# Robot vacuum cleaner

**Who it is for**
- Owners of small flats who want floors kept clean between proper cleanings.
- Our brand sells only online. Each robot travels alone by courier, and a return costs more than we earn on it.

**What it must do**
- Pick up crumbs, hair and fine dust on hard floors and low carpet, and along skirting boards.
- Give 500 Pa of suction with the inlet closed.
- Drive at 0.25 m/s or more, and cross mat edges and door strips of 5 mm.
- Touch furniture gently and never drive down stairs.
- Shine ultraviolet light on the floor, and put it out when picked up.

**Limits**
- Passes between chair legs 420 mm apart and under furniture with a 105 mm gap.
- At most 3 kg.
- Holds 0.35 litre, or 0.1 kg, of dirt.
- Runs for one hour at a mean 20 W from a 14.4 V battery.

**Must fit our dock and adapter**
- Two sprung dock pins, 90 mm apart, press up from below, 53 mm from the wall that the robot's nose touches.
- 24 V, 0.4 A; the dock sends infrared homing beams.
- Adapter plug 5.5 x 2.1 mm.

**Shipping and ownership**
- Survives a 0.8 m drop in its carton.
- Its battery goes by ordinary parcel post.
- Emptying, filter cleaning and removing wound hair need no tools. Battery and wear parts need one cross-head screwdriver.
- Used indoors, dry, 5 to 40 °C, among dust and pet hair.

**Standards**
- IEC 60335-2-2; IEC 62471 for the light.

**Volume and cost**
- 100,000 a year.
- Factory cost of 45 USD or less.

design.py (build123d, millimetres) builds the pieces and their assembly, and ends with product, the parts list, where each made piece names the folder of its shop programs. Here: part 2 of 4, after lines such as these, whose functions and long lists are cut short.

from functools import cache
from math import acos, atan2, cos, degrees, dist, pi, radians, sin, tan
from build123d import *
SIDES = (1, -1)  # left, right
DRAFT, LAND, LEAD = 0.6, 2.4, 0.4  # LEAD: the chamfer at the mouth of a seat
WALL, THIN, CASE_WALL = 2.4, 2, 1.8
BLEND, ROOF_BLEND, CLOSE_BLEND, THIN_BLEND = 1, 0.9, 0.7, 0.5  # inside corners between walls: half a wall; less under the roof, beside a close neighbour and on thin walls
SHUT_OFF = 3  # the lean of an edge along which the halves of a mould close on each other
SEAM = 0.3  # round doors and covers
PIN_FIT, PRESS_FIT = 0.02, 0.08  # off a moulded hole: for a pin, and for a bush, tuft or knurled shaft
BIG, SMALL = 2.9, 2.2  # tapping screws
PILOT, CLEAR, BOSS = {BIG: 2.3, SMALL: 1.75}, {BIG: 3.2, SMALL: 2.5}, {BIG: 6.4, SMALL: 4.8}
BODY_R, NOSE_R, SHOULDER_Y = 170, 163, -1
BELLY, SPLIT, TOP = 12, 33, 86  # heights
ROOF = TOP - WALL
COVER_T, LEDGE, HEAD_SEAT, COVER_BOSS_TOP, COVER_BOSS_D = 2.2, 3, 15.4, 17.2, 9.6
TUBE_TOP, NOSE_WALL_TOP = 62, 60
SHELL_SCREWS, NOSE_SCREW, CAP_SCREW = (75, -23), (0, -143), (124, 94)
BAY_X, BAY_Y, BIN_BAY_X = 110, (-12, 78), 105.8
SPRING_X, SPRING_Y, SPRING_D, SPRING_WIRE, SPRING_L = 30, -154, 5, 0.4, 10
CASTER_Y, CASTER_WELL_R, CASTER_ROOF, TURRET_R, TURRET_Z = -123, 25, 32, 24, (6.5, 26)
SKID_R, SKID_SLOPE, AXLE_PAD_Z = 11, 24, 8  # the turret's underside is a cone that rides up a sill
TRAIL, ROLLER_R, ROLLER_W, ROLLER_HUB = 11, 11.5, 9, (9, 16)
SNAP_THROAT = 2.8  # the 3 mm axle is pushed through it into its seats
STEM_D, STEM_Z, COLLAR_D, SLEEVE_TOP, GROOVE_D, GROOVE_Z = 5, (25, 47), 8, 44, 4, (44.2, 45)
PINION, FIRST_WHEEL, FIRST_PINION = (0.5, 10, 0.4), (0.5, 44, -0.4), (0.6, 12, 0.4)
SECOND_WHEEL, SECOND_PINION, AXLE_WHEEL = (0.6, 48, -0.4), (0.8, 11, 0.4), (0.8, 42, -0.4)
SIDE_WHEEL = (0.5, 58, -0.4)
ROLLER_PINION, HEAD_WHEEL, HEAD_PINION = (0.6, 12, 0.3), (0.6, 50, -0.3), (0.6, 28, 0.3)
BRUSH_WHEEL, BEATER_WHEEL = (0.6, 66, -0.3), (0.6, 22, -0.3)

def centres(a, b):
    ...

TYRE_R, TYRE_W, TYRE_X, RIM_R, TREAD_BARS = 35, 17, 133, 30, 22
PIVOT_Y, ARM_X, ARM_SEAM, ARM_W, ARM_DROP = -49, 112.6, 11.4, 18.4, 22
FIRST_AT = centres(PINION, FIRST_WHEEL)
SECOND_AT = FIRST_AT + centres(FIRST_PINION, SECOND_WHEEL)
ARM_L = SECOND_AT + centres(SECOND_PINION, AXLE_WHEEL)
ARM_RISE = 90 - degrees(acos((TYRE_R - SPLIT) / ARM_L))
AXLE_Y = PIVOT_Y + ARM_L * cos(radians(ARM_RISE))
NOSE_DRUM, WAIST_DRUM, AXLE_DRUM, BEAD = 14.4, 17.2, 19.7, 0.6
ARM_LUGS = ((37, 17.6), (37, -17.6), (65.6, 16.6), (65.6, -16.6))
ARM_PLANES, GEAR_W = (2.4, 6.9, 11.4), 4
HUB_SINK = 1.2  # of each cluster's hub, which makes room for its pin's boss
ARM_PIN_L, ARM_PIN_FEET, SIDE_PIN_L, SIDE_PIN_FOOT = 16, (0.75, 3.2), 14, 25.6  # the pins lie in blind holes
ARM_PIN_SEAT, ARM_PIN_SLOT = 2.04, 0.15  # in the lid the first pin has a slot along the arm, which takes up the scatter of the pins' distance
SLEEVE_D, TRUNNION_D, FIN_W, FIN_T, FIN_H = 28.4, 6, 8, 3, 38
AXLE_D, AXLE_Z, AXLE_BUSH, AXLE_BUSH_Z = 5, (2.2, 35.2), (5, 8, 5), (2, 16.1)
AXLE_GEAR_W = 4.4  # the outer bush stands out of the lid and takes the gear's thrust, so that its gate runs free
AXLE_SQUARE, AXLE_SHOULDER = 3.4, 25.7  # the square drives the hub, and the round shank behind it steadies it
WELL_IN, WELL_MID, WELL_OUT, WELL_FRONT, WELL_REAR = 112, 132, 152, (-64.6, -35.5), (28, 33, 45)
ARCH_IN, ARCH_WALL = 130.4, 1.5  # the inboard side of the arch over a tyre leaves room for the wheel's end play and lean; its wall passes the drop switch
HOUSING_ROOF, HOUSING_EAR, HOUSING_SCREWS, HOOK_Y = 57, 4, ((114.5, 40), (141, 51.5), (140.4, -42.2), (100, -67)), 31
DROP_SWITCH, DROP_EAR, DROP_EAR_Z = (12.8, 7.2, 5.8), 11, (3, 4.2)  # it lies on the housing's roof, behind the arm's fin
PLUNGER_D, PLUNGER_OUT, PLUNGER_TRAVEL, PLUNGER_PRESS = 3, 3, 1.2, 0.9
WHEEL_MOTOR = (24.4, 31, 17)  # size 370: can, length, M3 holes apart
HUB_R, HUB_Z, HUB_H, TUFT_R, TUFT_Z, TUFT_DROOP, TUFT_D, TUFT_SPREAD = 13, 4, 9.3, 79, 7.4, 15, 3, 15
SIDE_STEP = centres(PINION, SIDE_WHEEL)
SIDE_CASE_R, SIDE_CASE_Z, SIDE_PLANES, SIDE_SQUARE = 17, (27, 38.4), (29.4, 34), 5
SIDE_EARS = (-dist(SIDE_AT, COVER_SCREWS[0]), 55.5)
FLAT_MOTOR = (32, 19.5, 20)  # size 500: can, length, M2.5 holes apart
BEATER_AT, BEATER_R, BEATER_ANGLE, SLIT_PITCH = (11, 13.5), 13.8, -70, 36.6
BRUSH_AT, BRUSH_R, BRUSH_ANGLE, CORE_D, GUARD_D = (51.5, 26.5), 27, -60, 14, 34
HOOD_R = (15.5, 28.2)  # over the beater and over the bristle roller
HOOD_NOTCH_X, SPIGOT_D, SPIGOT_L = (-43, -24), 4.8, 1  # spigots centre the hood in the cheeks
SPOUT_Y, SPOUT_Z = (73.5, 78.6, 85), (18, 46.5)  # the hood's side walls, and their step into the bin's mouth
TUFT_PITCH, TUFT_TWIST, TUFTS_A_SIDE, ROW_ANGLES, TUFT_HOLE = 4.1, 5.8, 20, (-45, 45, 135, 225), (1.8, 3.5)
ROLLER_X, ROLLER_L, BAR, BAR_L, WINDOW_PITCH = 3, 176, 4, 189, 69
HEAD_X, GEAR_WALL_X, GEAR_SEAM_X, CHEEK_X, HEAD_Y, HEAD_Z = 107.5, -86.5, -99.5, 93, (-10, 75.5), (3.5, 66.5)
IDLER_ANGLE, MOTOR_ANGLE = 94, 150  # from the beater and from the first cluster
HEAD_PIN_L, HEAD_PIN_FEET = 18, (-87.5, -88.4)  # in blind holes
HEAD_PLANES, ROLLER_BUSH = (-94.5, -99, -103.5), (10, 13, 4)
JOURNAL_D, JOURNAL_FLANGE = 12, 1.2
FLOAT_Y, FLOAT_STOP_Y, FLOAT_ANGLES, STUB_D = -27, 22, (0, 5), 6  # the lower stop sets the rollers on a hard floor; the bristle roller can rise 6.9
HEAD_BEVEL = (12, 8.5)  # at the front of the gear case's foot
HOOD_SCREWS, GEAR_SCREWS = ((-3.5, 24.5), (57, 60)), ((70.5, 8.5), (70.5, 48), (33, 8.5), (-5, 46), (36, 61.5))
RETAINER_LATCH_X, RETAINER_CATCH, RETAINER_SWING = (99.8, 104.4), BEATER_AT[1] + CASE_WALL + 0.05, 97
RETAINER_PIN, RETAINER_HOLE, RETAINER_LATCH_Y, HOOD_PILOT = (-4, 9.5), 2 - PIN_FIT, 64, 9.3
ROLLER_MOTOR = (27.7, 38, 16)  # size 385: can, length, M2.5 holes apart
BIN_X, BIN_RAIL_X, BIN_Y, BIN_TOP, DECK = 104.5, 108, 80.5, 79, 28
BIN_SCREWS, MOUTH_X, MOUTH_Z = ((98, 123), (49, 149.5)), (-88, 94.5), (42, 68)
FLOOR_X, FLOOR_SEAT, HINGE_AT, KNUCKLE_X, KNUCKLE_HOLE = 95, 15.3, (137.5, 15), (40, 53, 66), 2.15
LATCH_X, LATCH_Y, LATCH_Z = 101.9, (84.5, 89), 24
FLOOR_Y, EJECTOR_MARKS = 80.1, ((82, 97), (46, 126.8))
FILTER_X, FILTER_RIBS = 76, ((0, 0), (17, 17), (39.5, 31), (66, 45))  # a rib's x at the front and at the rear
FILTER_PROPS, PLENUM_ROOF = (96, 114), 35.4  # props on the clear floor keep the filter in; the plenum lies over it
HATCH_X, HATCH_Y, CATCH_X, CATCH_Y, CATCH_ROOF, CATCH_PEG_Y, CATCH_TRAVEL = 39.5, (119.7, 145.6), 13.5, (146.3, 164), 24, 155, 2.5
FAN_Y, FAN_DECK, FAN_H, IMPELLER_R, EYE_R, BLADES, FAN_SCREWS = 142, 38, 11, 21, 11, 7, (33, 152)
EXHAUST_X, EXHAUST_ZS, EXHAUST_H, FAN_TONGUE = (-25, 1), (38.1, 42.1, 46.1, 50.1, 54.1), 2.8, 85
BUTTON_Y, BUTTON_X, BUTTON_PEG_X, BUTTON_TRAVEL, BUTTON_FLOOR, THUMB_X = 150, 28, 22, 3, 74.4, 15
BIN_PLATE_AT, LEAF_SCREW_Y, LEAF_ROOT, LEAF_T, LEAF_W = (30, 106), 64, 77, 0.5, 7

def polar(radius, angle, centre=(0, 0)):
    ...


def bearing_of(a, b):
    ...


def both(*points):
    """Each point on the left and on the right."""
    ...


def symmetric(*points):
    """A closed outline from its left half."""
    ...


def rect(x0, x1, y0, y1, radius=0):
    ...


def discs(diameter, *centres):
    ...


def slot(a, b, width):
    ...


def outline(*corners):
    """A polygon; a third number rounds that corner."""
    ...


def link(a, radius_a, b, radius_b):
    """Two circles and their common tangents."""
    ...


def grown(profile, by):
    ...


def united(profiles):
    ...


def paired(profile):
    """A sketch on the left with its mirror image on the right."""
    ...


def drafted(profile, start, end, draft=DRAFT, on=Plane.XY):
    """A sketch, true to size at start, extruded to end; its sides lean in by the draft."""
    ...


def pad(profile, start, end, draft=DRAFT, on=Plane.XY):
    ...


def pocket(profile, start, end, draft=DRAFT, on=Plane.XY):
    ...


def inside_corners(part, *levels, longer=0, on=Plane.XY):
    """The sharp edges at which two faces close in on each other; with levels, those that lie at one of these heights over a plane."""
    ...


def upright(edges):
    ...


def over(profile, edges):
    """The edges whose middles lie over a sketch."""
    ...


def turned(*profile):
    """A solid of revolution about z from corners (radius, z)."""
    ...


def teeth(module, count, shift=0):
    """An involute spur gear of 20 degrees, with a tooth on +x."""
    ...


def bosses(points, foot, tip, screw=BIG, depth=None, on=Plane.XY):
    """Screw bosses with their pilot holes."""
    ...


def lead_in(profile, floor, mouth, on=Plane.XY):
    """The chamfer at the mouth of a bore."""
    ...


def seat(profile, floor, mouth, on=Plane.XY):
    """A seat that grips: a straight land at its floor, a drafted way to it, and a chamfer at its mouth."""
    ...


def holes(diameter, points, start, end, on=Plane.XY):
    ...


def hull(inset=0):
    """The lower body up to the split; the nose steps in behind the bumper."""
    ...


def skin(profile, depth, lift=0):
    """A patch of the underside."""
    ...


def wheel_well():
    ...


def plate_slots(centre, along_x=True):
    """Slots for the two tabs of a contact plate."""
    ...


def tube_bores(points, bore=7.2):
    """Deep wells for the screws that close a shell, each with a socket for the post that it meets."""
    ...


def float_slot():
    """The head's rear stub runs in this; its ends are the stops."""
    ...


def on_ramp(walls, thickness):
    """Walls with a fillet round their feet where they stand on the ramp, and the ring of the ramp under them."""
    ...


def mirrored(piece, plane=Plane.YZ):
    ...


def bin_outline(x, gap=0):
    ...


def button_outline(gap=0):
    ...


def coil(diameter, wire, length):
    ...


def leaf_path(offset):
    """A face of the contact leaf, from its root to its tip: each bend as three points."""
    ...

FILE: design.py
def make_contact_leaf():
    """A bronze leaf along y that feeds the fan through a plate on the bin."""
    under, over = leaf_path(-LEAF_T / 2), leaf_path(LEAF_T / 2)
    with BuildPart() as leaf:
        with BuildSketch(Plane.YZ):
            with BuildLine():
                for step in under + over + [(under[0][0], over[0][0]), (under[-1][1], over[-1][1])]:
                    Line(*step) if len(step) == 2 else ThreePointArc(*step)
            make_face()
        extrude(amount=LEAF_W / 2, both=True)
        holes(CLEAR[SMALL], [(0, 0)], -0.5, 1)
    return leaf.part


# ---------------------------------------------------------------- caster


def make_caster_turret():
    foot, top = TURRET_Z
    half, arch_roof = ROLLER_HUB[1] / 2 + 0.4, 2 * ROLLER_R + 0.6
    arch = outline((-half, -3.5, 6), (half, -3.5, 6), (half, TURRET_R + 4), (-half, TURRET_R + 4))
    notch = slot((0, NOSE_SCREW[1] - CASTER_Y - 0.5), (0, -TURRET_R - 5), 8.6)  # lets a driver reach the nose screw
    plan, rim = discs(2 * TURRET_R) - notch, foot + (TURRET_R + 1 - SKID_R) * tan(radians(SKID_SLOPE))
    skid = lambda lift: Pos(0, 0, lift) * turned((0, foot), (SKID_R, foot), (TURRET_R + 1, rim), (TURRET_R + 1, top + 1), (0, top + 1))
    bearing = rect(-15.5, 15.5, TRAIL - 3.5, TRAIL + 3.5, 2)
    with BuildPart() as turret:
        pad(plan, top, foot)
        add(skid(0), mode=Mode.INTERSECT)
        add(drafted(discs(2 * (TURRET_R - CASE_WALL)) - grown(notch, CASE_WALL) - grown(arch, CASE_WALL - 0.3), top, foot) & skid(THIN), mode=Mode.SUBTRACT)
        fillet(inside_corners(turret.part, longer=TURRET_R), CLOSE_BLEND)
        add(drafted(bearing, AXLE_PAD_Z, rim, -15) - skid(1))
        add(drafted(bearing, foot, ROLLER_R + 3.5) & skid(0.5))
        pad(discs(9.4), foot + 1, CASTER_ROOF - 1)
        pocket(arch, foot - 1.1, arch_roof)
        fillet(inside_corners(turret.part, arch_roof, top), CLOSE_BLEND)
        seat(discs(STEM_D - PRESS_FIT), STEM_Z[0] - 0.2, CASTER_ROOF - 1)
        throat = outline(*[(TRAIL + y, z) for y, z in symmetric((2.1, foot - 0.2), (SNAP_THROAT / 2, ROLLER_R - 1.1), (SNAP_THROAT / 2, ROLLER_R))])
        pocket(throat + discs(3.02, (TRAIL, ROLLER_R)), -13.2, 13.2, 0, Plane.YZ)  # the axle snaps in here
    return turret.part


def stem_profile():
    r, collar, under = STEM_D / 2, COLLAR_D / 2, CASTER_ROOF - 1
    return [(0, STEM_Z[0]), (r - 0.4, STEM_Z[0]), (r, STEM_Z[0] + 0.6), (r, under), (collar - 0.2, under), (collar, under + 0.2), (collar, CASTER_ROOF - 0.2), (collar - 0.2, CASTER_ROOF), (r, CASTER_ROOF),
            (r, STEM_Z[1] - 0.4), (r - 0.4, STEM_Z[1]), (0, STEM_Z[1])]


def make_caster_stem():
    with BuildPart() as stem:
        add(turned(*stem_profile()))
        pocket(discs(COLLAR_D) - discs(GROOVE_D), *GROOVE_Z, 0)  # for a DIN 6799 clip
    return stem.part


def make_caster_hub():
    diameter, length = ROLLER_HUB
    with BuildPart() as hub:
        pad(discs(diameter), 0, length / 2)
        pad(discs(15), 0, 1.4, 3)
        pocket(discs(3.15), 0, length / 2, -DRAFT)
        mirror(about=Plane.XY)
    return hub.part


def make_caster_tyre():
    half = ROLLER_W / 2
    with BuildPart() as tyre:
        add(turned((2, -half), (ROLLER_R, -half, 4.3), (ROLLER_R, half, 4.3), (2, half)))
        add(make_caster_hub(), mode=Mode.SUBTRACT)
    return tyre.part


# ---------------------------------------------------------------- gears


def root_d(gear):
    return gear[0] * (gear[1] - 2.5 + 2 * gear[2])


def meshed(angle, gear, at, mate, mate_at):
    """The angle at which a mate's teeth fall between those of a gear that stands at an angle."""
    way = bearing_of(at, mate_at)
    return (way + 180 - 180 / mate[1] + (way - angle) * gear[1] / mate[1]) % (360 / mate[1])


def web(gear, hub_d, face, depth):
    """Cores a wheel out between its hub and its rim."""
    pocket(discs(root_d(gear) - 3) - discs(hub_d), face, face + depth, 3)


def cluster(wheel, pinion, pin_d):
    """A wheel and a pinion in one, running on a steel pin."""
    height = 2 * GEAR_W + 0.5
    with BuildPart() as gear:
        pad(teeth(*wheel), 0, GEAR_W, 0)
        pad(teeth(*pinion), GEAR_W, height, 0)
        web(wheel, pin_d + 3.6, 0, GEAR_W / 2)
        pocket(discs(pin_d + 4.6), 0, HUB_SINK, 0)
        if root_d(pinion) > 13:
            web(pinion, pin_d + 3.6, height, -GEAR_W)
        pocket(discs(pin_d + 0.15), 0, height, 0)
        lead_in(discs(pin_d + 0.15), height, HUB_SINK)
    return gear.part


def brass_pinion(gear, bore, width):
    with BuildPart() as pinion:
        pad(teeth(*gear), 0, width, 0)
        pocket(discs(bore), 0, width, 0)
    return pinion.part


PINION_W, PINION_BORE, ROLLER_PINION_W, ROLLER_PINION_BORE = 4, 2, 6, 2.3  # pressed on knurled motor shafts of 2 and 2.3


def make_motor_pinion():
    return brass_pinion(PINION, PINION_BORE, PINION_W)


def make_roller_pinion():
    return brass_pinion(ROLLER_PINION, ROLLER_PINION_BORE, ROLLER_PINION_W)


def make_first_gear():
    return cluster(FIRST_WHEEL, FIRST_PINION, 2)


def make_second_gear():
    return cluster(SECOND_WHEEL, SECOND_PINION, 2)


def make_side_cluster():
    return cluster(SIDE_WHEEL, PINION, 2)


def make_head_cluster():
    return cluster(HEAD_WHEEL, HEAD_PINION, 3)


def make_axle_gear():
    with BuildPart() as gear:
        pad(teeth(*AXLE_WHEEL), 0, AXLE_GEAR_W, 0)
        web(AXLE_WHEEL, 9.4, 0, 2.3)
        pad(discs(9), 1, -GEAR_W - 0.1)
        pocket(discs(AXLE_D - PRESS_FIT), AXLE_GEAR_W, -GEAR_W - 0.1, 0)
        lead_in(discs(AXLE_D - PRESS_FIT), 0, -GEAR_W - 0.1)
    return gear.part


def make_side_gear():
    """The output wheel with its hollow spindle, squared for the brush hub."""
    plane, shoulder, tip = SIDE_PLANES[0], HUB_Z + HUB_H, HUB_Z + 4.6
    with BuildPart() as gear:
        pad(teeth(*SIDE_WHEEL), plane, plane + GEAR_W, 0)
        web(SIDE_WHEEL, 9.4, plane + GEAR_W, -GEAR_W / 2)
        pad(discs(9.4), plane, plane - 0.4)
        pad(discs(7.3), plane, shoulder, 0.55)
        pad(rect(-SIDE_SQUARE / 2, SIDE_SQUARE / 2, -SIDE_SQUARE / 2, SIDE_SQUARE / 2, 0.4), shoulder, tip)
        pocket(discs(3.8), plane + GEAR_W, tip + 11)
        pocket(discs(PILOT[BIG]), tip, tip + 9.5, 0.55)
    return gear.part


def square(size):
    return rect(-size / 2, size / 2, -size / 2, size / 2)


def drive_socket(plane):
    """The hub of a roller's gear: it runs in the bush, and takes the roller's square bar in a socket that flares, so that the roller can be tilted out."""
    mouth = GEAR_WALL_X + 0.5 - plane
    if mouth > GEAR_W + 6:
        pad(discs(12), GEAR_W, mouth - ROLLER_BUSH[2] - 0.3)
    pad(discs(ROLLER_BUSH[0] - 0.12), GEAR_W, mouth, 0.55)
    pocket(square(BAR + 0.15), mouth - 5.5, mouth, -5)
    if mouth > GEAR_W + 6:
        pocket(discs(BAR - 0.2), mouth - 5.5, GEAR_W + 0.2, 0.55)


def make_brush_gear():
    with BuildPart() as gear:
        pad(teeth(*BRUSH_WHEEL), 0, GEAR_W, 0)
        web(BRUSH_WHEEL, 10, 0, GEAR_W / 2)
        drive_socket(HEAD_PLANES[1])
        pad(discs(AXLE_BUSH[0] - 0.06), 0, -AXLE_BUSH[2], 0)
        pocket(discs(2.2), -AXLE_BUSH[2], 3)
    return gear.part


def make_beater_gear():
    with BuildPart() as gear:
        pad(teeth(*BEATER_WHEEL), 0, GEAR_W, 0)
        drive_socket(HEAD_PLANES[0])
    return gear.part


# ---------------------------------------------------------------- wheel units


def motor_screws(motor, at=(0, 0), angle=90):
    return [polar(motor[2] / 2, angle + turn, at) for turn in (0, 180)]


def arm_outline(inset=0):
    return link((0, 0), NOSE_DRUM - inset, (SECOND_AT, 0), WAIST_DRUM - inset) + discs(2 * (AXLE_DRUM - inset), (ARM_L, 0))


def arm_half(face):
    """A half of the gear arm, from the seam to its outer face."""
    way = 1 if face > ARM_SEAM else -1
    pad(arm_outline() + discs(5.8, *ARM_LUGS), ARM_SEAM, face)
    pad(arm_outline(-BEAD) + discs(5.8 + 2 * BEAD, *ARM_LUGS), ARM_SEAM, ARM_SEAM + way * 1.1, 3)
    pocket(arm_outline(CASE_WALL - 0.1), ARM_SEAM, face - way * CASE_WALL)


@cache
def make_left_arm_case():
    pins, gusset = [(FIRST_AT, 0), (SECOND_AT, 0)], outline((0, 8), (0, FIN_H - 2), (-FIN_W / 2, FIN_H - 2), (-11, 8))
    with BuildPart() as case:
        arm_half(0)
        # Motor sleeve, which is the inboard pivot, and the fin for the spring
        pad(discs(SLEEVE_D), 0, -8, 0.9)
        pocket(discs(WHEEL_MOTOR[0] + 0.35), -8, 0)
        fillet(inside_corners(case.part, 0).sort_by(SortBy.RADIUS)[0], CLOSE_BLEND)
        pad(slot((0, NOSE_DRUM + 3), (0, FIN_H), FIN_W) + rect(-FIN_W / 2, FIN_W / 2, NOSE_DRUM - 1, NOSE_DRUM + 3) + (gusset - arm_outline(1)), ARM_SEAM, ARM_SEAM - FIN_T)
        holes(3.4, [(0, FIN_H)], ARM_SEAM, ARM_SEAM - FIN_T)
        holes(6.5, [(0, 0)], -0.2, CASE_WALL + 0.2)
        holes(3.2, motor_screws(WHEEL_MOTOR), -0.2, CASE_WALL + 0.2)
        for at, plane, foot in zip(pins, ARM_PLANES, ARM_PIN_FEET):
            pad(discs(5.2, at), CASE_WALL, plane + HUB_SINK - 0.2)
            seat(discs(2 - PIN_FIT, at), foot, plane + HUB_SINK - 0.2)
        pad(discs(11.2, (ARM_L, 0)), CASE_WALL, AXLE_BUSH_Z[0] + AXLE_BUSH[2])
        fillet(inside_corners(case.part, CASE_WALL), CLOSE_BLEND)
        seat(discs(AXLE_BUSH[1] - PRESS_FIT, (ARM_L, 0)), AXLE_BUSH_Z[0], AXLE_BUSH_Z[0] + AXLE_BUSH[2])
        pocket(discs(PILOT[SMALL], *ARM_LUGS), ARM_SEAM, 1.5, 0.55)
        pad(discs(3.9, *ARM_LUGS) - discs(PILOT[SMALL], *ARM_LUGS), ARM_SEAM, ARM_SEAM + 0.8, 3)  # spigots for the lid
    return case.part


def make_right_arm_case():
    return mirrored(make_left_arm_case(), Plane.XZ)


def make_arm_lid():
    pins, inside = [(FIRST_AT, 0), (SECOND_AT, 0)], ARM_W - CASE_WALL
    bores = slot((FIRST_AT - ARM_PIN_SLOT, 0), (FIRST_AT + ARM_PIN_SLOT, 0), ARM_PIN_SEAT), discs(ARM_PIN_SEAT, pins[1])
    with BuildPart() as lid:
        arm_half(ARM_W)
        pad(discs(5.2, pins[1]), ARM_W, ARM_W + 2, 3)  # inside the wheel
        fillet(inside_corners(lid.part, inside), CLOSE_BLEND)
        for at, bore, plane, foot in zip(pins, bores, ARM_PLANES, ARM_PIN_FEET):
            pad(discs(5.2, at), inside, plane + 2 * GEAR_W + 0.7)
            seat(bore, foot + ARM_PIN_L + 0.1, plane + 2 * GEAR_W + 0.7)
        pad(discs(10), ARM_W, ARM_W + 0.5, 3)
        pad(discs(TRUNNION_D), ARM_W, ARM_W + 4.4)
        pocket(discs(2.6), inside, ARM_W + 2.6)
        pad(discs(11.4, (ARM_L, 0)), ARM_W, AXLE_BUSH_Z[1] + AXLE_BUSH[2])
        seat(discs(AXLE_BUSH[1] - PRESS_FIT, (ARM_L, 0)), inside, AXLE_BUSH_Z[1] + AXLE_BUSH[2])
        holes(CLEAR[SMALL], ARM_LUGS, ARM_W, ARM_SEAM)
        holes(4.1, ARM_LUGS, ARM_SEAM, ARM_SEAM + 1)
    return lid.part


def axle_profile():
    r, length = AXLE_D / 2, AXLE_Z[1] - AXLE_Z[0]
    return [(0, 0), (r - 0.4, 0), (r, 0.7), (r, length - 1.2), (AXLE_SQUARE / 2 - LEAD, length), (0, length)]


def make_wheel_axle():
    with BuildPart() as axle:  # knurled under the gear, and square under the hub
        add(turned(*axle_profile()))
        pocket(discs(AXLE_D + 2) - square(AXLE_SQUARE), AXLE_SHOULDER - AXLE_Z[0], AXLE_Z[1], 0)
    return axle.part


def rim_keys(stretch=0):
    with BuildSketch() as keys:
        Circle(RIM_R * (1 - stretch))
        with PolarLocations(RIM_R, 6):
            Rectangle(1.8, 3)
    return keys.sketch


def make_wheel_hub():
    outer, mouth = TYRE_W - 0.5, 1.9
    shoulder, bore_end = [ARM_X + z - TYRE_X for z in (AXLE_SHOULDER + 0.1, AXLE_Z[1])]
    with BuildPart() as hub:
        pad(rim_keys(), 0, outer)
        pad(discs(2 * RIM_R + 3.4), 0, -1.2, 3)
        pocket(discs(2 * (RIM_R - THIN)), -1.2, outer - THIN)
        with BuildSketch() as spokes:
            with PolarLocations(16, 6):
                Rectangle(25, 1.4)
        pad(spokes.sketch, outer - 1, 7)
        pad(discs(9.4), outer - 1, mouth)
        fillet(inside_corners(hub.part, outer - THIN), CLOSE_BLEND)
        pocket(square(AXLE_SQUARE - PRESS_FIT), bore_end, bore_end - LAND, 0)
        pocket(square(AXLE_SQUARE - PRESS_FIT), bore_end - LAND, shoulder, -0.55)
        seat(discs(AXLE_D - PRESS_FIT), shoulder, mouth)
        pocket(discs(50) - discs(16), outer, outer - 0.5, 30)
    return hub.part


def make_tyre():
    middle = TYRE_W / 2
    with BuildPart() as tyre:
        with BuildSketch() as tread:
            Circle(TYRE_R - 2)
            with PolarLocations(TYRE_R - 2, TREAD_BARS, -90 - ARM_RISE):
                Rectangle(4.2, 3.4)
            Circle(TYRE_R, mode=Mode.INTERSECT)
        pad(tread.sketch, middle, TYRE_W)
        pad(discs(2 * TYRE_R - 0.8), middle, middle + 1.3, 3)
        mirror(about=Plane.XY.offset(middle))
        pocket(rim_keys(stretch=0.022), 0, TYRE_W)
    return tyre.part


FIN_X = ARM_X + ARM_SEAM - FIN_T / 2
SPRING_Z, WHEEL_SPRING = SPLIT + FIN_H, (6.5, 0.6)  # outside, wire
WHEEL_SPRING_Y = (PIVOT_Y - FIN_H * sin(radians(ARM_RISE)) + FIN_W / 2 + 0.2, HOOK_Y - 0.1)  # its hooks reach 7 further, into the fin's hole and behind the post


def dropped_fin_y(z, off=0):
    """The back of the fin at a height, when the wheel hangs."""
    lean = radians(ARM_DROP - ARM_RISE)
    return PIVOT_Y + (z - SPLIT) * tan(lean) + (FIN_W / 2 + off) / cos(lean)


PLUNGER_Z = HOUSING_ROOF + THIN + DROP_SWITCH[2] / 2
DROP_SWITCH_Y = dropped_fin_y(PLUNGER_Z, PLUNGER_D / 2) - PLUNGER_D / 2 - PLUNGER_PRESS + PLUNGER_OUT
SWITCH_SCREW = (FIN_X, DROP_SWITCH_Y + DROP_EAR)


def wheel_arch(wall=0):
    """The room over a tyre, with as much of its wall as is asked."""
    inboard = ARCH_IN - ARCH_WALL * wall / THIN
    return drafted(discs(2 * (TYRE_R + 2.5 + wall), (AXLE_Y, TYRE_R)), 125, 160, 0, Plane.YZ) & drafted(rect(inboard, WELL_OUT + wall, -60, 60), SPLIT, TOP)


def stub_notches():
    """In a wheel housing, for the head's stubs; the stop's slot widens to its mouth."""
    radius, crown = (STUB_D + 1) / 2, float_slot().bounding_box().max.Y
    return discs(STUB_D + 0.3, (FLOAT_Y, SPLIT)) + link((FLOAT_STOP_Y, SPLIT - 1), radius + 0.4, (FLOAT_STOP_Y, crown - radius), radius)


@cache
def make_left_wheel_housing():
    # The hood over a wheel unit closes the saddles, stops the arm both ways and anchors the spring
    roof, outer, mid_wall = HOUSING_ROOF + THIN, grown(wheel_well(), THIN), grown(wheel_well(), THIN / 2)
    switch_back = DROP_SWITCH_Y + DROP_SWITCH[1] + 0.05
    with BuildPart() as housing:
        add(wheel_arch(THIN))
        pad(outer, SPLIT, roof)
        pocket(wheel_well(), SPLIT, HOUSING_ROOF)
        add(wheel_arch(), mode=Mode.SUBTRACT)
        fillet(inside_corners(housing.part), BLEND)
        pad(rect(WELL_IN - 3.4, WELL_IN, PIVOT_Y - 17, PIVOT_Y + 17) + rect(WELL_MID, WELL_MID + 3.4, PIVOT_Y - 5, PIVOT_Y + 5), SPLIT, SPLIT + 17)
        for at, root in zip(HOUSING_SCREWS, ((116, 30), (141, 44), (140.4, -36))):
            pad(slot(at, root, 7.4) - mid_wall, SPLIT, SPLIT + HOUSING_EAR, 3)
        pad(discs(7.4, HOUSING_SCREWS[3]) + rect(HOUSING_SCREWS[3][0], WELL_IN + 3, -68.8, -63.6) - mid_wall, SPLIT, SPLIT + HOUSING_EAR, 3)
        pad(rect(FIN_X - 0.5, FIN_X + 3.5, AXLE_Y - 3, AXLE_Y + 3), HOUSING_ROOF, TYRE_R + AXLE_DRUM + BEAD + 0.02, 3)
        pocket(rect(FIN_X - FIN_T / 2 - 0.8, FIN_X + FIN_T / 2 + 0.8, PIVOT_Y - 9, dropped_fin_y(roof)), roof, HOUSING_ROOF, 0)
        pad(rect(FIN_X - 1.6, FIN_X + 1.6, HOOK_Y - 0.15, WELL_REAR[1] + 1.7), roof - 1, SPRING_Z + 3.4)
        back = WELL_REAR[1] + THIN
        pad(outline((back - 1, SPLIT), (back + 0.1, SPLIT), (back + 0.5, SPRING_Z + 1.2), (back + 2.5, SPRING_Z + 1.2), (back + 2.4, SPRING_Z + 3.4), (back - 1, SPRING_Z + 3.4)), FIN_X - 1.3, FIN_X + 1.3, 0, Plane.YZ)
        pad(discs(BOSS[SMALL], SWITCH_SCREW), HOUSING_ROOF + 0.5, HOUSING_ROOF - 2)
        bosses([SWITCH_SCREW], roof - 0.5, roof + DROP_EAR_Z[0], SMALL, 6)
        pad(Pos(FIN_X, 0) * paired(rect(3.4, 6, switch_back, switch_back + 1.4)), roof - 0.5, roof + 2.5)  # they back the switch
        pocket(discs(SLEEVE_D + 0.3, (PIVOT_Y, SPLIT)), WELL_IN - 4, WELL_IN + 1, 0, Plane.YZ)
        pocket(discs(TRUNNION_D + 0.3, (PIVOT_Y, SPLIT)), WELL_MID - 1, WELL_MID + 4, 0, Plane.YZ)
        pocket(stub_notches(), BAY_X - 1, WELL_IN + 1, 0, Plane.YZ)
        holes(CLEAR[BIG], HOUSING_SCREWS, SPLIT + HOUSING_EAR, SPLIT)
    return housing.part


def make_right_wheel_housing():
    return mirrored(make_left_wheel_housing())


def make_wheel_spring():
    return coil(*WHEEL_SPRING, WHEEL_SPRING_Y[1] - WHEEL_SPRING_Y[0])


# ---------------------------------------------------------------- side brushes


def side_lobes(inset=0):
    return discs(2 * (SIDE_CASE_R - inset), *[(k * SIDE_STEP, 0) for k in range(3)])


def side_flange():
    return side_lobes() + slot((SIDE_EARS[0], 0), (SIDE_EARS[1], 0), 6.6)


def make_side_case():
    foot, rim = SIDE_CASE_Z
    with BuildPart() as case:
        pad(side_lobes(), rim, foot)
        pad(side_flange(), rim, rim - THIN)
        pocket(side_lobes(1.6), rim, foot + CASE_WALL)
        pad(discs(10.4), foot, foot - 4)
        pocket(discs(7.45), foot + CASE_WALL, foot - 4, 0.55)
        pad(discs(5.2, (SIDE_STEP, 0)), foot, foot - 3)
        pad(discs(4, (SIDE_STEP, 0)), foot + CASE_WALL, SIDE_PLANES[0] - 0.1)
        seat(discs(2 - PIN_FIT, (SIDE_STEP, 0)), SIDE_PIN_FOOT, SIDE_PLANES[0] - 0.1)
        holes(CLEAR[BIG], [(x, 0) for x in SIDE_EARS], rim, rim - THIN)
    return case.part


def make_side_lid():
    rim, motor, mouth = SIDE_CASE_Z[1], (2 * SIDE_STEP, 0), SIDE_PLANES[1] + GEAR_W - HUB_SINK + 0.15
    with BuildPart() as lid:
        pad(side_flange(), rim, rim + THIN, 3)
        pad((side_lobes(1.8) - side_lobes(3)) - rect(SIDE_STEP - 15.6, 2 * SIDE_STEP + 4, -20, 20), rim, rim - 1.5, 3)
        pad(discs(4.4, (SIDE_STEP, 0)), rim, mouth, 3)
        seat(discs(2.06, (SIDE_STEP, 0)), SIDE_PIN_FOOT + SIDE_PIN_L + 0.1, mouth)
        holes(6.5, [motor], rim, rim + THIN)
        holes(2.7, motor_screws(FLAT_MOTOR, motor), rim, rim + THIN)
        holes(CLEAR[BIG], [(x, 0) for x in SIDE_EARS], rim, rim + THIN)
    return lid.part


def tuft_places():
    """A tuft runs along +x from the brush's axis, and droops so far that the floor bends its tip up by 10."""
    return [Rot(0, 0, 90 * k) * Pos(0, 0, TUFT_Z) * Rot(0, TUFT_DROOP, 0) for k in range(4)]


TUFT_ROOT = 4.5


def make_side_hub(drilled=True):
    with BuildPart() as hub:
        add(turned((0, 0), (HUB_R - 2.6, 0, 1.5), (HUB_R - 1.2, 2.6), (HUB_R - 0.2, 3.6), (HUB_R, HUB_H), (0, HUB_H)))
        with BuildSketch() as flutes:
            with PolarLocations(HUB_R + 1.3, 8, 22.5):
                Circle(4.2)
        pocket(flutes.sketch, -0.1, 2.9, 8)
        pocket(discs(2 * HUB_R - 4.4) - discs(9.6) - rect(-15, 15, -2.8, 2.8) - rect(-2.8, 2.8, -15, 15), HUB_H, 3.4, 3)
        pocket(discs(8.4), 0, 3, 20)
        holes(CLEAR[BIG], [(0, 0)], 2.5, 5)
        pocket(square(SIDE_SQUARE + 0.12), HUB_H, 4.6)
        lead_in(square(SIDE_SQUARE + 0.12), 4.6, HUB_H)
        for place in tuft_places() if drilled else ():
            pocket(discs(TUFT_D), TUFT_ROOT, HUB_R + 2, 0, Plane(place * Plane.YZ.location))
    return hub.part


def make_felt_washer():
    with BuildPart() as washer:  # keeps dust out of the spindle's bearing
        pad(discs(20) - discs(7.1), 0, 1, 0)
    return washer.part


# ---------------------------------------------------------------- cleaning head


def apex(a, to_a, b, to_b):
    """The upper point that lies at two given distances from two centres."""
    span = dist(a, b)
    return polar(to_a, bearing_of(a, b) + degrees(acos((to_a ** 2 + span ** 2 - to_b ** 2) / (2 * to_a * span))), a)


IDLER_AT = polar(centres(HEAD_PINION, BEATER_WHEEL), IDLER_ANGLE, BEATER_AT)
CLUSTER_AT = apex(IDLER_AT, centres(HEAD_PINION, HEAD_WHEEL), BRUSH_AT, centres(HEAD_PINION, BRUSH_WHEEL))
MOTOR_AT = polar(centres(ROLLER_PINION, HEAD_WHEEL), MOTOR_ANGLE, CLUSTER_AT)
ACROSS = Plane.YZ  # sketches in (y, z), extruded along x


def hood_section(out):
    """All that lies under the hood, grown outward."""
    small, large = HOOD_R[0] + out, HOOD_R[1] + out
    with BuildSketch() as section:
        with BuildLine():
            front = ThreePointArc(*[polar(small, a, BEATER_AT) for a in (170, 135, 100)])
            rear = ThreePointArc(*[polar(large, a, BRUSH_AT) for a in (169 - 1.6 * out, 130, 90)])
            Line(front @ 1, rear @ 0)
            Polyline(rear @ 1, (SPOUT_Y[2] + THIN - out, BRUSH_AT[1] + large), (SPOUT_Y[2] + THIN - out, 0), ((front @ 0).X - 2.8, 0), front @ 0)
        make_face()
    return section.sketch

def make_head_hood():
    """Its roof and side walls run on into the bin's mouth as a spout; a baffle covers the room that the spout needs there to float."""
    roof, ends = BRUSH_AT[1] + HOOD_R[1], ((GEAR_WALL_X, 1), (CHEEK_X, -1))
    with BuildPart() as hood:
        pad(hood_section(THIN) + rect(HEAD_Y[0] + 0.5, 0, 0, BELLY + THIN), GEAR_WALL_X, CHEEK_X, 0, ACROSS)
        for y, z in HOOD_SCREWS:  # blocks for the cheeks' screws
            pad(rect(GEAR_WALL_X - 1, GEAR_WALL_X + 11, y - 3.2, y + 3.2) + rect(CHEEK_X - 11, CHEEK_X + 1, y - 3.2, y + 3.2), z - 13, z + 2.9)
        pocket(hood_section(0), GEAR_WALL_X, CHEEK_X, 0, ACROSS)
        for rear, foot in zip(SPOUT_Y[1:], SPOUT_Z):
            pad(united(rect(end - THIN, end + THIN, SPOUT_Y[0], rear) for end, _ in ends), roof + 1, foot)
        pad(rect(GEAR_WALL_X - 1, CHEEK_X + 1, SPOUT_Y[1] - CASE_WALL, SPOUT_Y[1]), roof + 1, MOUTH_Z[1])
        add(drafted(rect(-20, 90, BELLY, TOP), GEAR_WALL_X, CHEEK_X, 0, ACROSS), mode=Mode.INTERSECT)
        fillet(inside_corners(hood.part, longer=ROLLER_L), BLEND)
        pocket(rect(*HOOD_NOTCH_X, HEAD_Y[0], HEAD_Y[0] + 1.8), BELLY, BELLY + THIN, 0)
        for end, way in ends:
            pad(discs(SPIGOT_D, *HOOD_SCREWS), end, end - SPIGOT_L * way, 3, ACROSS)
            pocket(discs(PILOT[BIG], *HOOD_SCREWS), end - SPIGOT_L * way, end + HOOD_PILOT * way, 0.55, ACROSS)
    return hood.part


def hood_seats(face, way):
    """In a cheek: a socket for each of the hood's spigots, and the pad behind it for the screw's head."""
    socket = discs(SPIGOT_D + 0.1, *HOOD_SCREWS)
    pad(discs(SPIGOT_D + 2.8, *HOOD_SCREWS), face + way * THIN, face + way * (THIN + SPIGOT_L), 3, ACROSS)
    seat(socket, face + way * (SPIGOT_L + 0.05), face, ACROSS)
    holes(CLEAR[BIG], HOOD_SCREWS, face, face + way * (THIN + SPIGOT_L), ACROSS)


def cheek_outline(foot, inset=0):
    (front, rear), top, low = HEAD_Y, HEAD_Z[1], foot < 5
    toe = ((front, foot + HEAD_BEVEL[1], 4), (front + HEAD_BEVEL[0], foot, 4)) if low else ((front, foot, 2),)
    shape = outline(*toe, (rear, foot, 3 if low else 2), (rear, top - 9, 6), (rear - 13, top, 6), (front, top, 15))
    return grown(shape, -inset) if inset else shape


def float_arm(open_face, back, floor):
    """A hollow arm that reaches forward from a cheek to the head's pivot."""
    arm = lambda inset: link((FLOAT_Y, SPLIT), 5 - inset, (HEAD_Y[0] + 6, SPLIT), 8 - inset)
    pad(arm(0) & rect(FLOAT_Y - 9, HEAD_Y[0] + 1, 0, TOP), open_face, back, on=ACROSS)
    pocket(arm(CASE_WALL) & rect(FLOAT_Y - 9, HEAD_Y[0], 0, TOP), open_face, floor, on=ACROSS)


def float_stubs(foot, way):
    """The head trails on the front stub and rests on the rear one, until carpet or a sill lifts it."""
    pad(discs(STUB_D, (FLOAT_Y, SPLIT), (FLOAT_STOP_Y, SPLIT)), way * (HEAD_X + 1.9), way * (WELL_IN - 0.2), 0, ACROSS)
    pad(discs(STUB_D + 2.4, (FLOAT_Y, SPLIT), (FLOAT_STOP_Y, SPLIT)), foot, way * (HEAD_X + 1.9), on=ACROSS)


def make_gear_case():
    inside, mouth, pins = GEAR_WALL_X - THIN, GEAR_WALL_X + 0.5, [IDLER_AT, CLUSTER_AT]
    with BuildPart() as case:
        pad(cheek_outline(HEAD_Z[0]), GEAR_SEAM_X, GEAR_WALL_X, on=ACROSS)
        pocket(cheek_outline(HEAD_Z[0], CASE_WALL), GEAR_SEAM_X, inside, on=ACROSS)
        pad(discs(ROLLER_BUSH[1] + 4, BEATER_AT, BRUSH_AT), inside, mouth - ROLLER_BUSH[2], on=ACROSS)
        seat(discs(ROLLER_BUSH[1] - PRESS_FIT, BEATER_AT, BRUSH_AT), GEAR_WALL_X, mouth - ROLLER_BUSH[2], ACROSS)
        for at, plane, foot in zip(pins, HEAD_PLANES[1:], HEAD_PIN_FEET):
            pad(discs(6.6, at), inside, plane + 2 * GEAR_W + 0.7, on=ACROSS)
            seat(discs(3 - PIN_FIT, at), foot, plane + 2 * GEAR_W + 0.7, ACROSS)
        pad(discs(7.2, *GEAR_SCREWS), inside, GEAR_SEAM_X, on=ACROSS)
        fillet(inside_corners(case.part, inside, longer=2.5, on=ACROSS), CLOSE_BLEND)
        pocket(discs(PILOT[SMALL], *GEAR_SCREWS), GEAR_SEAM_X, inside, 0.55, ACROSS)
        holes(10.2, [MOTOR_AT], GEAR_WALL_X, inside, ACROSS)
        holes(2.7, motor_screws(ROLLER_MOTOR, MOTOR_AT, 0), GEAR_WALL_X, inside, ACROSS)
        hood_seats(GEAR_WALL_X, -1)
    return case.part


GEAR_SCREW_SEAT, GEAR_BUSH_X = GEAR_SEAM_X - 3, HEAD_PLANES[1] - 0.3


def make_gear_cover():
    inside, pins = CASE_WALL - HEAD_X, [IDLER_AT, CLUSTER_AT]
    with BuildPart() as cover:
        pad(cheek_outline(HEAD_Z[0]), GEAR_SEAM_X, -HEAD_X, on=ACROSS)
        chamfer(cover.faces().sort_by(Axis.X)[0].edges(), 0.8)
        pocket(cheek_outline(HEAD_Z[0], CASE_WALL), GEAR_SEAM_X, inside, on=ACROSS)
        pad(discs(7.2, *GEAR_SCREWS), inside, GEAR_SEAM_X, on=ACROSS)
        pad(discs(11.6, BRUSH_AT), inside, GEAR_BUSH_X, on=ACROSS)
        fillet(inside_corners(cover.part, inside, longer=2.5, on=ACROSS), CLOSE_BLEND)
        pocket(discs(4.7, *GEAR_SCREWS), -HEAD_X, GEAR_SCREW_SEAT, on=ACROSS)
        holes(CLEAR[SMALL], GEAR_SCREWS, GEAR_SEAM_X, GEAR_SCREW_SEAT, ACROSS)
        for at, plane, foot in zip(pins, HEAD_PLANES[1:], HEAD_PIN_FEET):
            pad(discs(6.6, at), inside, plane + HUB_SINK - 0.2, on=ACROSS)
            seat(discs(3.06, at), foot - HEAD_PIN_L - 0.2, plane + HUB_SINK - 0.2, ACROSS)
        seat(discs(AXLE_BUSH[1] - PRESS_FIT, BRUSH_AT), GEAR_BUSH_X - AXLE_BUSH[2], GEAR_BUSH_X, ACROSS)
        pocket(discs(6, BRUSH_AT), GEAR_BUSH_X - AXLE_BUSH[2], inside, on=ACROSS)
        pad(discs(3.4, (BEATER_AT[0], BEATER_AT[1] - 4.6)), inside, HEAD_PLANES[0] - 0.08, on=ACROSS)  # keeps the beater's gear in
        float_arm(GEAR_SEAM_X, 0.8 - HEAD_X, 0.8 + inside)
        fillet(inside_corners(cover.part, 0.8 + inside, on=ACROSS), CLOSE_BLEND)
        float_stubs(1 - HEAD_X, -1)
        pocket(discs(3.4, (FLOAT_Y, SPLIT), (FLOAT_STOP_Y, SPLIT)), inside + 1, -BAY_X - 0.2, on=ACROSS)
    return cover.part


def bush_slots(gap):
    """The rollers' bushes drop out through these."""
    return united(slot(at, (at[0], 0), ROLLER_BUSH[1] + 2 * gap) for at in (BEATER_AT, BRUSH_AT))


def make_end_cheek():
    foot, back, outer = BEATER_AT[1], CHEEK_X + ROLLER_BUSH[2] + JOURNAL_FLANGE + 0.4, HEAD_X - 0.5
    with BuildPart() as cheek:
        pad(cheek_outline(foot), outer, CHEEK_X, on=ACROSS)
        pocket(cheek_outline(foot, CASE_WALL), outer, CHEEK_X + THIN, on=ACROSS)
        pad(bush_slots(THIN) & rect(-20, 90, foot + 1, TOP), CHEEK_X + 1, back + THIN, on=ACROSS)
        pad(discs(ROLLER_BUSH[1] + 1, BEATER_AT), back + THIN, back, on=ACROSS)
        pocket(bush_slots(0.06), CHEEK_X, back, on=ACROSS)
        pad(slot(RETAINER_PIN, (RETAINER_PIN[0], foot - 1.5), 5.6), outer - 3, CHEEK_X + 3, on=ACROSS)
        pocket(discs(2.1, RETAINER_PIN), CHEEK_X, outer, 0, ACROSS)
        pocket(rect(RETAINER_LATCH_Y - 3.6, RETAINER_LATCH_Y + 0.15, foot - 1, foot + 3), outer, RETAINER_LATCH_X[0] - 0.5, on=ACROSS)
        float_arm(outer, CHEEK_X, CHEEK_X + THIN)
        float_stubs(CHEEK_X + 1, 1)
        fillet(inside_corners(cheek.part, CHEEK_X + THIN, on=ACROSS), CLOSE_BLEND)
        pocket(discs(4.2, (FLOAT_Y, SPLIT), (FLOAT_STOP_Y, SPLIT)), CHEEK_X, outer - 1, on=ACROSS)
        hood_seats(CHEEK_X, 1)
    return cheek.part


def retainer_latch(profile):
    """A side view, carried across the latch's width between leaning flanks."""
    return drafted(profile, CHEEK_X, HEAD_X, 0, ACROSS) & drafted(rect(*RETAINER_LATCH_X, 0, 2 * RETAINER_LATCH_Y), HEAD_Z[0], SPLIT, SHUT_OFF)


def make_roller_retainer():
    """Hinged at the front and latched at the rear, it holds the rollers' bushes up in the end cheek."""
    foot, top, outer, catch = HEAD_Z[0], BEATER_AT[1] - 0.1, HEAD_X - 0.5, RETAINER_CATCH
    with BuildPart() as retainer:
        pad(rect(CHEEK_X, outer, RETAINER_PIN[0] - 3.6, HEAD_Y[1]), top, foot)
        chamfer(retainer.faces().sort_by(Axis.Z)[0].edges(), 0.8)
        pocket(rect(CHEEK_X + CASE_WALL, outer - CASE_WALL, 2, HEAD_Y[1] - CASE_WALL), top, foot + CASE_WALL)
        fillet(inside_corners(retainer.part), CLOSE_BLEND)
        pocket(rect(CHEEK_X + 2.7, outer - 2.7, -12, 0.2), foot, top)
        pad(rect(CHEEK_X + 0.3, CHEEK_X + ROLLER_BUSH[2], BRUSH_AT[0] - 3.5, BRUSH_AT[0] + 3.5), foot + 1, BRUSH_AT[1] - 5.7)
        pad(rect(CHEEK_X + 1, CHEEK_X + ROLLER_BUSH[2], BEATER_AT[0] - 8, BEATER_AT[0] + 8), foot + 1, top)
        pocket(discs(ROLLER_BUSH[1] + 0.1, BEATER_AT, BRUSH_AT), CHEEK_X - 1, CHEEK_X + ROLLER_BUSH[2] + 0.1, 0, ACROSS)
        pocket(discs(ROLLER_BUSH[1] + 1.8, BEATER_AT), CHEEK_X + ROLLER_BUSH[2] + 0.05, CHEEK_X + 8.4, 0, ACROSS)
        pocket(outline((HEAD_Y[0], foot), (HEAD_Y[0], foot + 5.8), (0.5, foot)), CHEEK_X - 1, outer + 1, 0, ACROSS)  # bevel that rides up a sill
        # Room to swing: past the beater's bush, and under the cheek
        pocket(rect(CHEEK_X - 1, CHEEK_X + ROLLER_BUSH[2] + 0.2, BEATER_AT[0] - 8.5, BEATER_AT[0] + 8.5), top, RETAINER_PIN[1])
        pocket(rect(RETAINER_PIN[0] - 5, RETAINER_PIN[0], RETAINER_PIN[1], top + 1) - discs(7, RETAINER_PIN), CHEEK_X - 1, outer + 1, 0, ACROSS)
        y = RETAINER_LATCH_Y
        pocket(rect(95.2, 104.6, 54, 60), foot, foot + 0.7, 30)  # thumb rest
        pocket(rect(95.2, 104.6, y - 0.4, y + 3.5), foot, foot + CASE_WALL + 0.2)
        barb = ((y, catch), (y + 0.7, catch + 0.4), (y + 0.7, catch + 0.7), (y - 0.3, catch + 2.6))  # its back slopes 30 degrees: a pull of 7 N opens it
        add(retainer_latch(outline((y - 1.2, foot), (y - 0.12, foot), *barb, (y - 1.05, catch + 2.6))))
        pocket(discs(RETAINER_HOLE, RETAINER_PIN), CHEEK_X - 1, outer + 1, 0, ACROSS)
    return retainer.part


def make_roller_bar():
    """Square steel, 4 x 4: the spine of each roller, and its drive."""
    with BuildPart() as bar:
        pad(square(BAR), -BAR_L / 2, BAR_L / 2, 0)
    return bar.part


BAR_SHIFT = 0.5  # of the bar in its roller, toward the end cheek


def make_roller_journal():
    """Two are pressed on each bar, nose to nose; their flanges keep the bush on the roller when it is taken out."""
    length = JOURNAL_FLANGE + ROLLER_BUSH[2] / 2 + 0.2
    with BuildPart() as journal:
        pad(discs(JOURNAL_D), JOURNAL_FLANGE, 0, 3)
        pad(discs(ROLLER_BUSH[0] - 0.12), JOURNAL_FLANGE, length, 0.55)
        pocket(square(BAR - PRESS_FIT), 0, length, 0)
        lead_in(square(BAR - PRESS_FIT), length, 0)
        lead_in(square(BAR - PRESS_FIT), 0, length)
    return journal.part


def guard(radius, at, thickness):
    """A disc near the end of a roller that keeps hair off its bearing."""
    lean = radius * tan(radians(2.5))
    return turned((0, at - thickness / 2 - lean), (radius, at - thickness / 2, 0.4), (radius, at + thickness / 2, 0.4), (0, at + thickness / 2 + lean))


def make_beater():
    half, flap = ROLLER_L / 2, ROLLER_L / 2 - 3.6
    with BuildPart() as beater:
        for turn in (0, 90):
            blade = outline((-BEATER_R, -0.6, 0.4), (0, -1), (BEATER_R, -0.6, 0.4), (BEATER_R, 0.6, 0.4), (0, 1), (-BEATER_R, 0.6, 0.4))
            pad(Rot(0, 0, turn) * blade, -flap, flap, 0)
        for k in (-1.5, -0.5, 0.5, 1.5):
            add(turned((BEATER_R - 4.4, k * SLIT_PITCH - 0.8), (BEATER_R + 1, k * SLIT_PITCH - 1.1), (BEATER_R + 1, k * SLIT_PITCH + 1.1), (BEATER_R - 4.4, k * SLIT_PITCH + 0.8)), mode=Mode.SUBTRACT)
        pad(discs(11), -half, half, 0)
        for end in SIDES:
            add([guard(10.5, end * (half - 1.3), 1.3), guard(8, end * (half - 5.4), 2.4)])
        pocket(square(BAR), -half - 1, half + 1, 0)
    return beater.part


def tuft_holes(row=0):
    """Each tuft of a row: its place along the roller, and its angle; the row is a chevron."""
    return [(k * TUFT_PITCH, row - abs(k) * TUFT_TWIST) for k in range(-TUFTS_A_SIDE, TUFTS_A_SIDE + 1)]


def radial(z, angle):
    return Plane((0, 0, z), z_dir=(*polar(1, angle), 0))


def make_brush_core(drilled=True):
    half = ROLLER_L / 2
    with BuildPart() as core:
        pad(discs(CORE_D), 1.7 - half, half - 1.7, 0)
        add([guard(GUARD_D / 2, end * (half - 1.7), 1.5) for end in SIDES])
        pocket(square(BAR), -half - 1, half + 1, 0)
        for side in SIDES:  # left by the pins that centre the bar in the mould
            for k in (-1, 0, 1):
                pocket(rect(-1.6, 1.6, k * WINDOW_PITCH - 1.6, k * WINDOW_PITCH + 1.6), side * CORE_D / 2, side * (BAR / 2 - 0.5), 2, ACROSS)
        if drilled:
            diameter, depth = TUFT_HOLE
            hole = turned((0, CORE_D / 2 - depth - 0.3 * diameter), (diameter / 2, CORE_D / 2 - depth), (diameter / 2, CORE_D / 2 + 1), (0, CORE_D / 2 + 1))
            add([radial(z, angle).location * hole for row in ROW_ANGLES for z, angle in tuft_holes(row)], mode=Mode.SUBTRACT)
    return core.part


# ---------------------------------------------------------------- bin
# The bin has two rooms. The rollers throw crumbs and hair through the mouth into the upper one, which is tipped out.
# The fan draws dust through the slot between the lips into the lower one, where it settles behind a dam on the clear floor, which swings open.
# From there the air rises through the cloth into a closed plenum, and goes through the fine filter and the fan to the exhaust.


def duct_outline(gap=0):
    """The dust room between the deck and the clear floor."""
    shape = outline(*symmetric((91, BIN_Y + THIN, BLEND), (91, 113), (75, 124.5), (53, 124.5), (41, 117)))
    return grown(shape, gap) if gap else shape


def floor_outline(gap=0):
    shape = outline(*symmetric((BIN_X, FLOOR_Y), (BIN_X, 89.5), (FLOOR_X, 89.5), (FLOOR_X, 112.5, 10), (KNUCKLE_X[2], 133.5), (KNUCKLE_X[0], 133.5), (KNUCKLE_X[0], HATCH_Y[0] - 0.5)))
    return grown(shape, gap) if gap else shape


def filter_outline(gap=0):
    """The opening in the deck."""
    shape = outline(*symmetric((FILTER_X - 4, 92), (FILTER_X - 4, 120.5), (54, 120.5), (42, 114)))
    return grown(shape, gap) if gap else shape


def hatch_outline(gap=0):
    return rect(-HATCH_X - gap, HATCH_X + gap, HATCH_Y[0] - gap, HATCH_Y[1] + gap, 3.5 + gap)


def bin_body(inset):
    """The bin carries on the body's underside and rim; above the split it is wider, and rides on the bay's walls."""
    with BuildPart() as body:
        add(hull(inset))
        if inset:
            pad(discs(2 * (BODY_R - inset)), SPLIT, SPLIT + inset, -DRAFT)
        add(drafted(bin_outline(BIN_X, -inset), BIN_TOP, BELLY - 1), mode=Mode.INTERSECT)
        plan = bin_outline(BIN_RAIL_X, -inset) & discs(2 * (BODY_R + 0.49 - inset))
        pad(plan, BIN_TOP, SPLIT + inset)
        if inset >= THIN:  # the room's rear corners are filleted
            room = drafted(plan, BIN_TOP, BELLY - 1).solid()
            add(room.fillet(CLOSE_BLEND, upright(room.edges()).sort_by(lambda edge: abs(edge.center().X))[-2:]), mode=Mode.INTERSECT)
        split(bisect_by=Plane.XY.offset(BIN_TOP - WALL), keep=Keep.BOTTOM)
    return body.part


def fan_room(gap=0):
    return outline(*symmetric((41.5 + gap, 112 - gap), (43.5 + gap, 114 - gap / 2), (43.5 + gap, 180)))


def mouth_room():
    return drafted(grown(rect(*MOUTH_X, *MOUTH_Z, 1.5), 0.5), -BIN_Y + 15, -BIN_Y - 3.2, 2, Plane.XZ)


def exhaust_room():
    mullion = sum(EXHAUST_X) / 2
    slots = united(rect(end, mullion + side, z, z + EXHAUST_H) for end, side in zip(EXHAUST_X[::-1], SIDES) for z in EXHAUST_ZS)
    return drafted(slots, -BODY_R - 1, -BODY_R + 4.6, 1, Plane.XZ)


def latch_room(side):
    return drafted(rect(LATCH_Y[0] - 0.7, LATCH_Y[1] + 0.7, LATCH_Z - 0.25, DECK - 0.4), side * (BIN_RAIL_X + 16), side * (LATCH_X - 0.2), 0.55, ACROSS)


def hinge_room(side):
    """The seat of a hinge pin, and the way to it."""
    step = side * (KNUCKLE_X[2] + 0.9)
    return drafted(discs(2 - PIN_FIT, HINGE_AT), side * KNUCKLE_X[1], step, 0, ACROSS) + drafted(discs(2.8, HINGE_AT), step, side * (BODY_R - 20), -0.55, ACROSS)


def plenum_room():
    room = drafted(filter_outline(), DECK + THIN, PLENUM_ROOF, SHUT_OFF).solid()
    return room.fillet(BLEND, room.faces().sort_by(Axis.Z)[-1].edges())


CATCH_SPRING_X, CATCH_SPRING_Y = 8.3, CATCH_Y[0] + 1.6


@cache
def make_bin_shell():
    rim, (hinge_y, hinge_z), screws = BIN_TOP - WALL, HINGE_AT, both(*BIN_SCREWS)
    catch_room = rect(-CATCH_X - SEAM, CATCH_X + SEAM, CATCH_Y[0] - SEAM, 180, BLEND)
    side_rooms = paired(rect(96.3, LATCH_X + 0.4, BIN_Y + THIN + 0.3, 103, BLEND))
    with BuildPart() as shell:
        # Inner walls and bosses, set on the ramp; then the dust room, the ledges and the shell
        pad(fan_room(THIN + 0.3), BELLY, rim)
        pad(filter_outline(THIN), DECK, PLENUM_ROOF + THIN)
        pocket(fan_room(-0.2), rim + 1, DECK + THIN)
        pocket(rect(-42.5, 42.5, 119, 180), DECK + THIN, BELLY)
        pad(grown(catch_room, THIN), BELLY, CATCH_ROOF + THIN)
        bosses(both(FAN_SCREWS), BELLY, FAN_DECK - THIN, depth=13)
        pad(discs(10.8, *screws), BELLY, TUBE_TOP + 1.5)
        fillet(over(discs(12, *screws), upright(inside_corners(shell.part, longer=40))), 1.3 * BLEND)
        add(on_ramp(shell.part & drafted(discs(2 * BODY_R), BELLY, rim, 0), THIN), mode=Mode.REPLACE)
        pad(duct_outline(THIN) + rect(-BIN_X, BIN_X, BIN_Y, 105), BELLY, DECK + THIN)
        add(skin(floor_outline(THIN + SEAM) + paired(rect(KNUCKLE_X[0] - 2, KNUCKLE_X[2] + 12, 128, hinge_y + 6.7)), FLOOR_SEAT - BELLY + THIN))
        add(skin(hatch_outline(THIN + SEAM), 2 * COVER_T))
        web_to_tube = rect(44, BIN_SCREWS[1][0] + 4, hinge_y, BIN_SCREWS[1][1])
        pad(paired(rect(KNUCKLE_X[0] - 2, KNUCKLE_X[2] + 2.8, hinge_y - 6.7, hinge_y + 6.7) + web_to_tube), BELLY, hinge_z + 5.4)
        add(bin_body(WALL / 2), mode=Mode.INTERSECT)
        add(bin_body(0) - bin_body(THIN))
        # Seen from below: the floor's recess and hinge, the dust room, the plenum, the hatch and the catch's room
        pocket(floor_outline(SEAM) + rect(-BIN_X - 1, BIN_X + 1, BIN_Y - 1, 85), BELLY - 1, FLOOR_SEAT)
        pocket(paired(rect(KNUCKLE_X[0] - SEAM, KNUCKLE_X[2] + 0.8, hinge_y - 4.7, hinge_y + 4.7)), BELLY - 1, hinge_z + 3.4)
        for side in SIDES:
            pad(link(HINGE_AT, 3, (hinge_y, hinge_z + 5), 3.1) & rect(0, 180, 0, hinge_z + 4), side * (KNUCKLE_X[1] + SEAM), side * (KNUCKLE_X[2] + 0.9), 0, ACROSS)
        fillet(inside_corners(shell.part, hinge_z + 3.4), CLOSE_BLEND)
        add([hinge_room(side) for side in SIDES], mode=Mode.SUBTRACT)
        pocket(duct_outline() + side_rooms, BELLY, DECK)
        fillet(inside_corners(shell.part, DECK), CLOSE_BLEND)
        pocket(filter_outline(), DECK, DECK + THIN, 0)
        add(plenum_room(), mode=Mode.SUBTRACT)
        add(skin(hatch_outline(SEAM), COVER_T, None), mode=Mode.SUBTRACT)
        pocket(rect(-HATCH_X + 2, HATCH_X - 2, HATCH_Y[0] + 1.6, HATCH_Y[1] - 3.1), BELLY, FLOOR_SEAT + THIN + 0.5)
        pocket(catch_room, BELLY - 1, CATCH_ROOF)
        fillet(inside_corners(shell.part, CATCH_ROOF, CATCH_ROOF + THIN), THIN_BLEND)
        pocket(rect(-CATCH_X, CATCH_X, HATCH_Y[1], CATCH_Y[0] + 1), BELLY - 1, BELLY + COVER_T, 0)
        pocket(slot((0, CATCH_PEG_Y), (0, CATCH_PEG_Y + CATCH_TRAVEL), BOSS[SMALL] + 0.2), CATCH_ROOF, CATCH_ROOF + THIN, 0)
        pad(rect(CATCH_SPRING_X - 2, CATCH_SPRING_X + 2, CATCH_SPRING_Y + SPRING_L - 0.03, CATCH_SPRING_Y + SPRING_L + 1.8), CATCH_ROOF, CATCH_ROOF - 4.2)
        tube_bores(screws, 7)
        # Fillets in the upper room: on the deck, on the plenum's roof, and up the front corners and the fan room's walls
        fillet(over(rect(-BIN_X, BIN_X, BIN_Y, 180) - fan_room(1), inside_corners(shell.part, DECK + THIN, PLENUM_ROOF + THIN)), BLEND)
        fillet(over(fan_room(), inside_corners(shell.part, hinge_z + 5.4, longer=12)), CLOSE_BLEND)
        beside_dust_room = paired(rect(45, BIN_X, 104, FAN_Y))
        fillet(over(beside_dust_room, inside_corners(shell.part, FLOOR_SEAT + THIN) + upright(inside_corners(shell.part, longer=12))), CLOSE_BLEND)
        fillet(over(paired(rect(96.5, BIN_X, 104, 112)), inside_corners(shell.part, BELLY + THIN)), CLOSE_BLEND)
        fillet(over(paired(rect(BIN_X, BIN_RAIL_X, BIN_Y, BIN_Y + 5)) + (fan_room(2 * THIN) & rect(-BIN_X, BIN_X, FAN_Y, 180)), upright(inside_corners(shell.part, longer=40))), CLOSE_BLEND)
        # Windows for the mouth, the exhaust and the floor's latches
        add([mouth_room(), exhaust_room(), *[latch_room(side) for side in SIDES]], mode=Mode.SUBTRACT)
    return shell.part


def make_bin_lid():
    under, plan = BIN_TOP - WALL, bin_outline(BIN_RAIL_X) & discs(2 * (BODY_R + 0.49))
    with BuildPart() as lid:
        pad(plan, under, BIN_TOP)
        pad((plan & discs(2 * BODY_R)) - discs(2 * (BODY_R - THIN)), BIN_TOP - 0.5, ROOF - 0.4)
        lip = (bin_outline(BIN_RAIL_X, -THIN - 0.25) & discs(2 * (BODY_R - THIN + 0.2))) - (bin_outline(BIN_RAIL_X, -THIN - 2.05) & discs(2 * (BODY_R - THIN - 1.6)))
        pad(lip - paired(rect(42, 47, 150, 180)), under, under - 2.5, 3)
        bosses(both(*BIN_SCREWS), under + 0.5, TUBE_TOP, depth=13)
        pad(button_outline(0.25 + CASE_WALL), under + 0.5, BUTTON_FLOOR - CASE_WALL)
        pad(button_outline(0.25 + CASE_WALL), BIN_TOP - 0.5, BIN_TOP + 1.5)
        pocket(button_outline(0.25), BIN_TOP + 1.5, BUTTON_FLOOR)
        pad(discs(SPRING_D - 2 * SPRING_WIRE - 0.4, (0, BUTTON_Y)), BUTTON_FLOOR, BUTTON_FLOOR + 2, 5)
        holes(BOSS[SMALL] + 0.3, both((BUTTON_PEG_X, BUTTON_Y)), BUTTON_FLOOR, BUTTON_FLOOR - CASE_WALL)
        pocket(plate_slots(BIN_PLATE_AT, False) + plate_slots((-BIN_PLATE_AT[0], BIN_PLATE_AT[1]), False), under, BIN_TOP, 0)
    return lid.part


def make_bin_button():
    """It springs up into the top shell and locks the bin by its two ends; its ramp lets the bin be pushed home."""
    foot, front = BUTTON_FLOOR + BUTTON_TRAVEL, BUTTON_Y - 6
    ramp = lambda down: outline((front - 2, ROOF - 2.4 - down), (front + 4, TOP + 0.6 - down), (front + 4, TOP + 2), (front - 2, TOP + 2))
    with BuildPart() as button:
        pad(button_outline(), foot, TOP - 0.2)
        pocket(ramp(0), -BUTTON_X - 1, BUTTON_X + 1, 0, ACROSS)
        add(drafted(button_outline(-1.6), foot, BUTTON_FLOOR + SPRING_L) - drafted(ramp(1.3), -BUTTON_X, BUTTON_X, 0, ACROSS), mode=Mode.SUBTRACT)
        bosses(both((BUTTON_PEG_X, BUTTON_Y)), BUTTON_FLOOR + SPRING_L + 0.2, BUTTON_FLOOR - CASE_WALL, SMALL, 9)
    return button.part
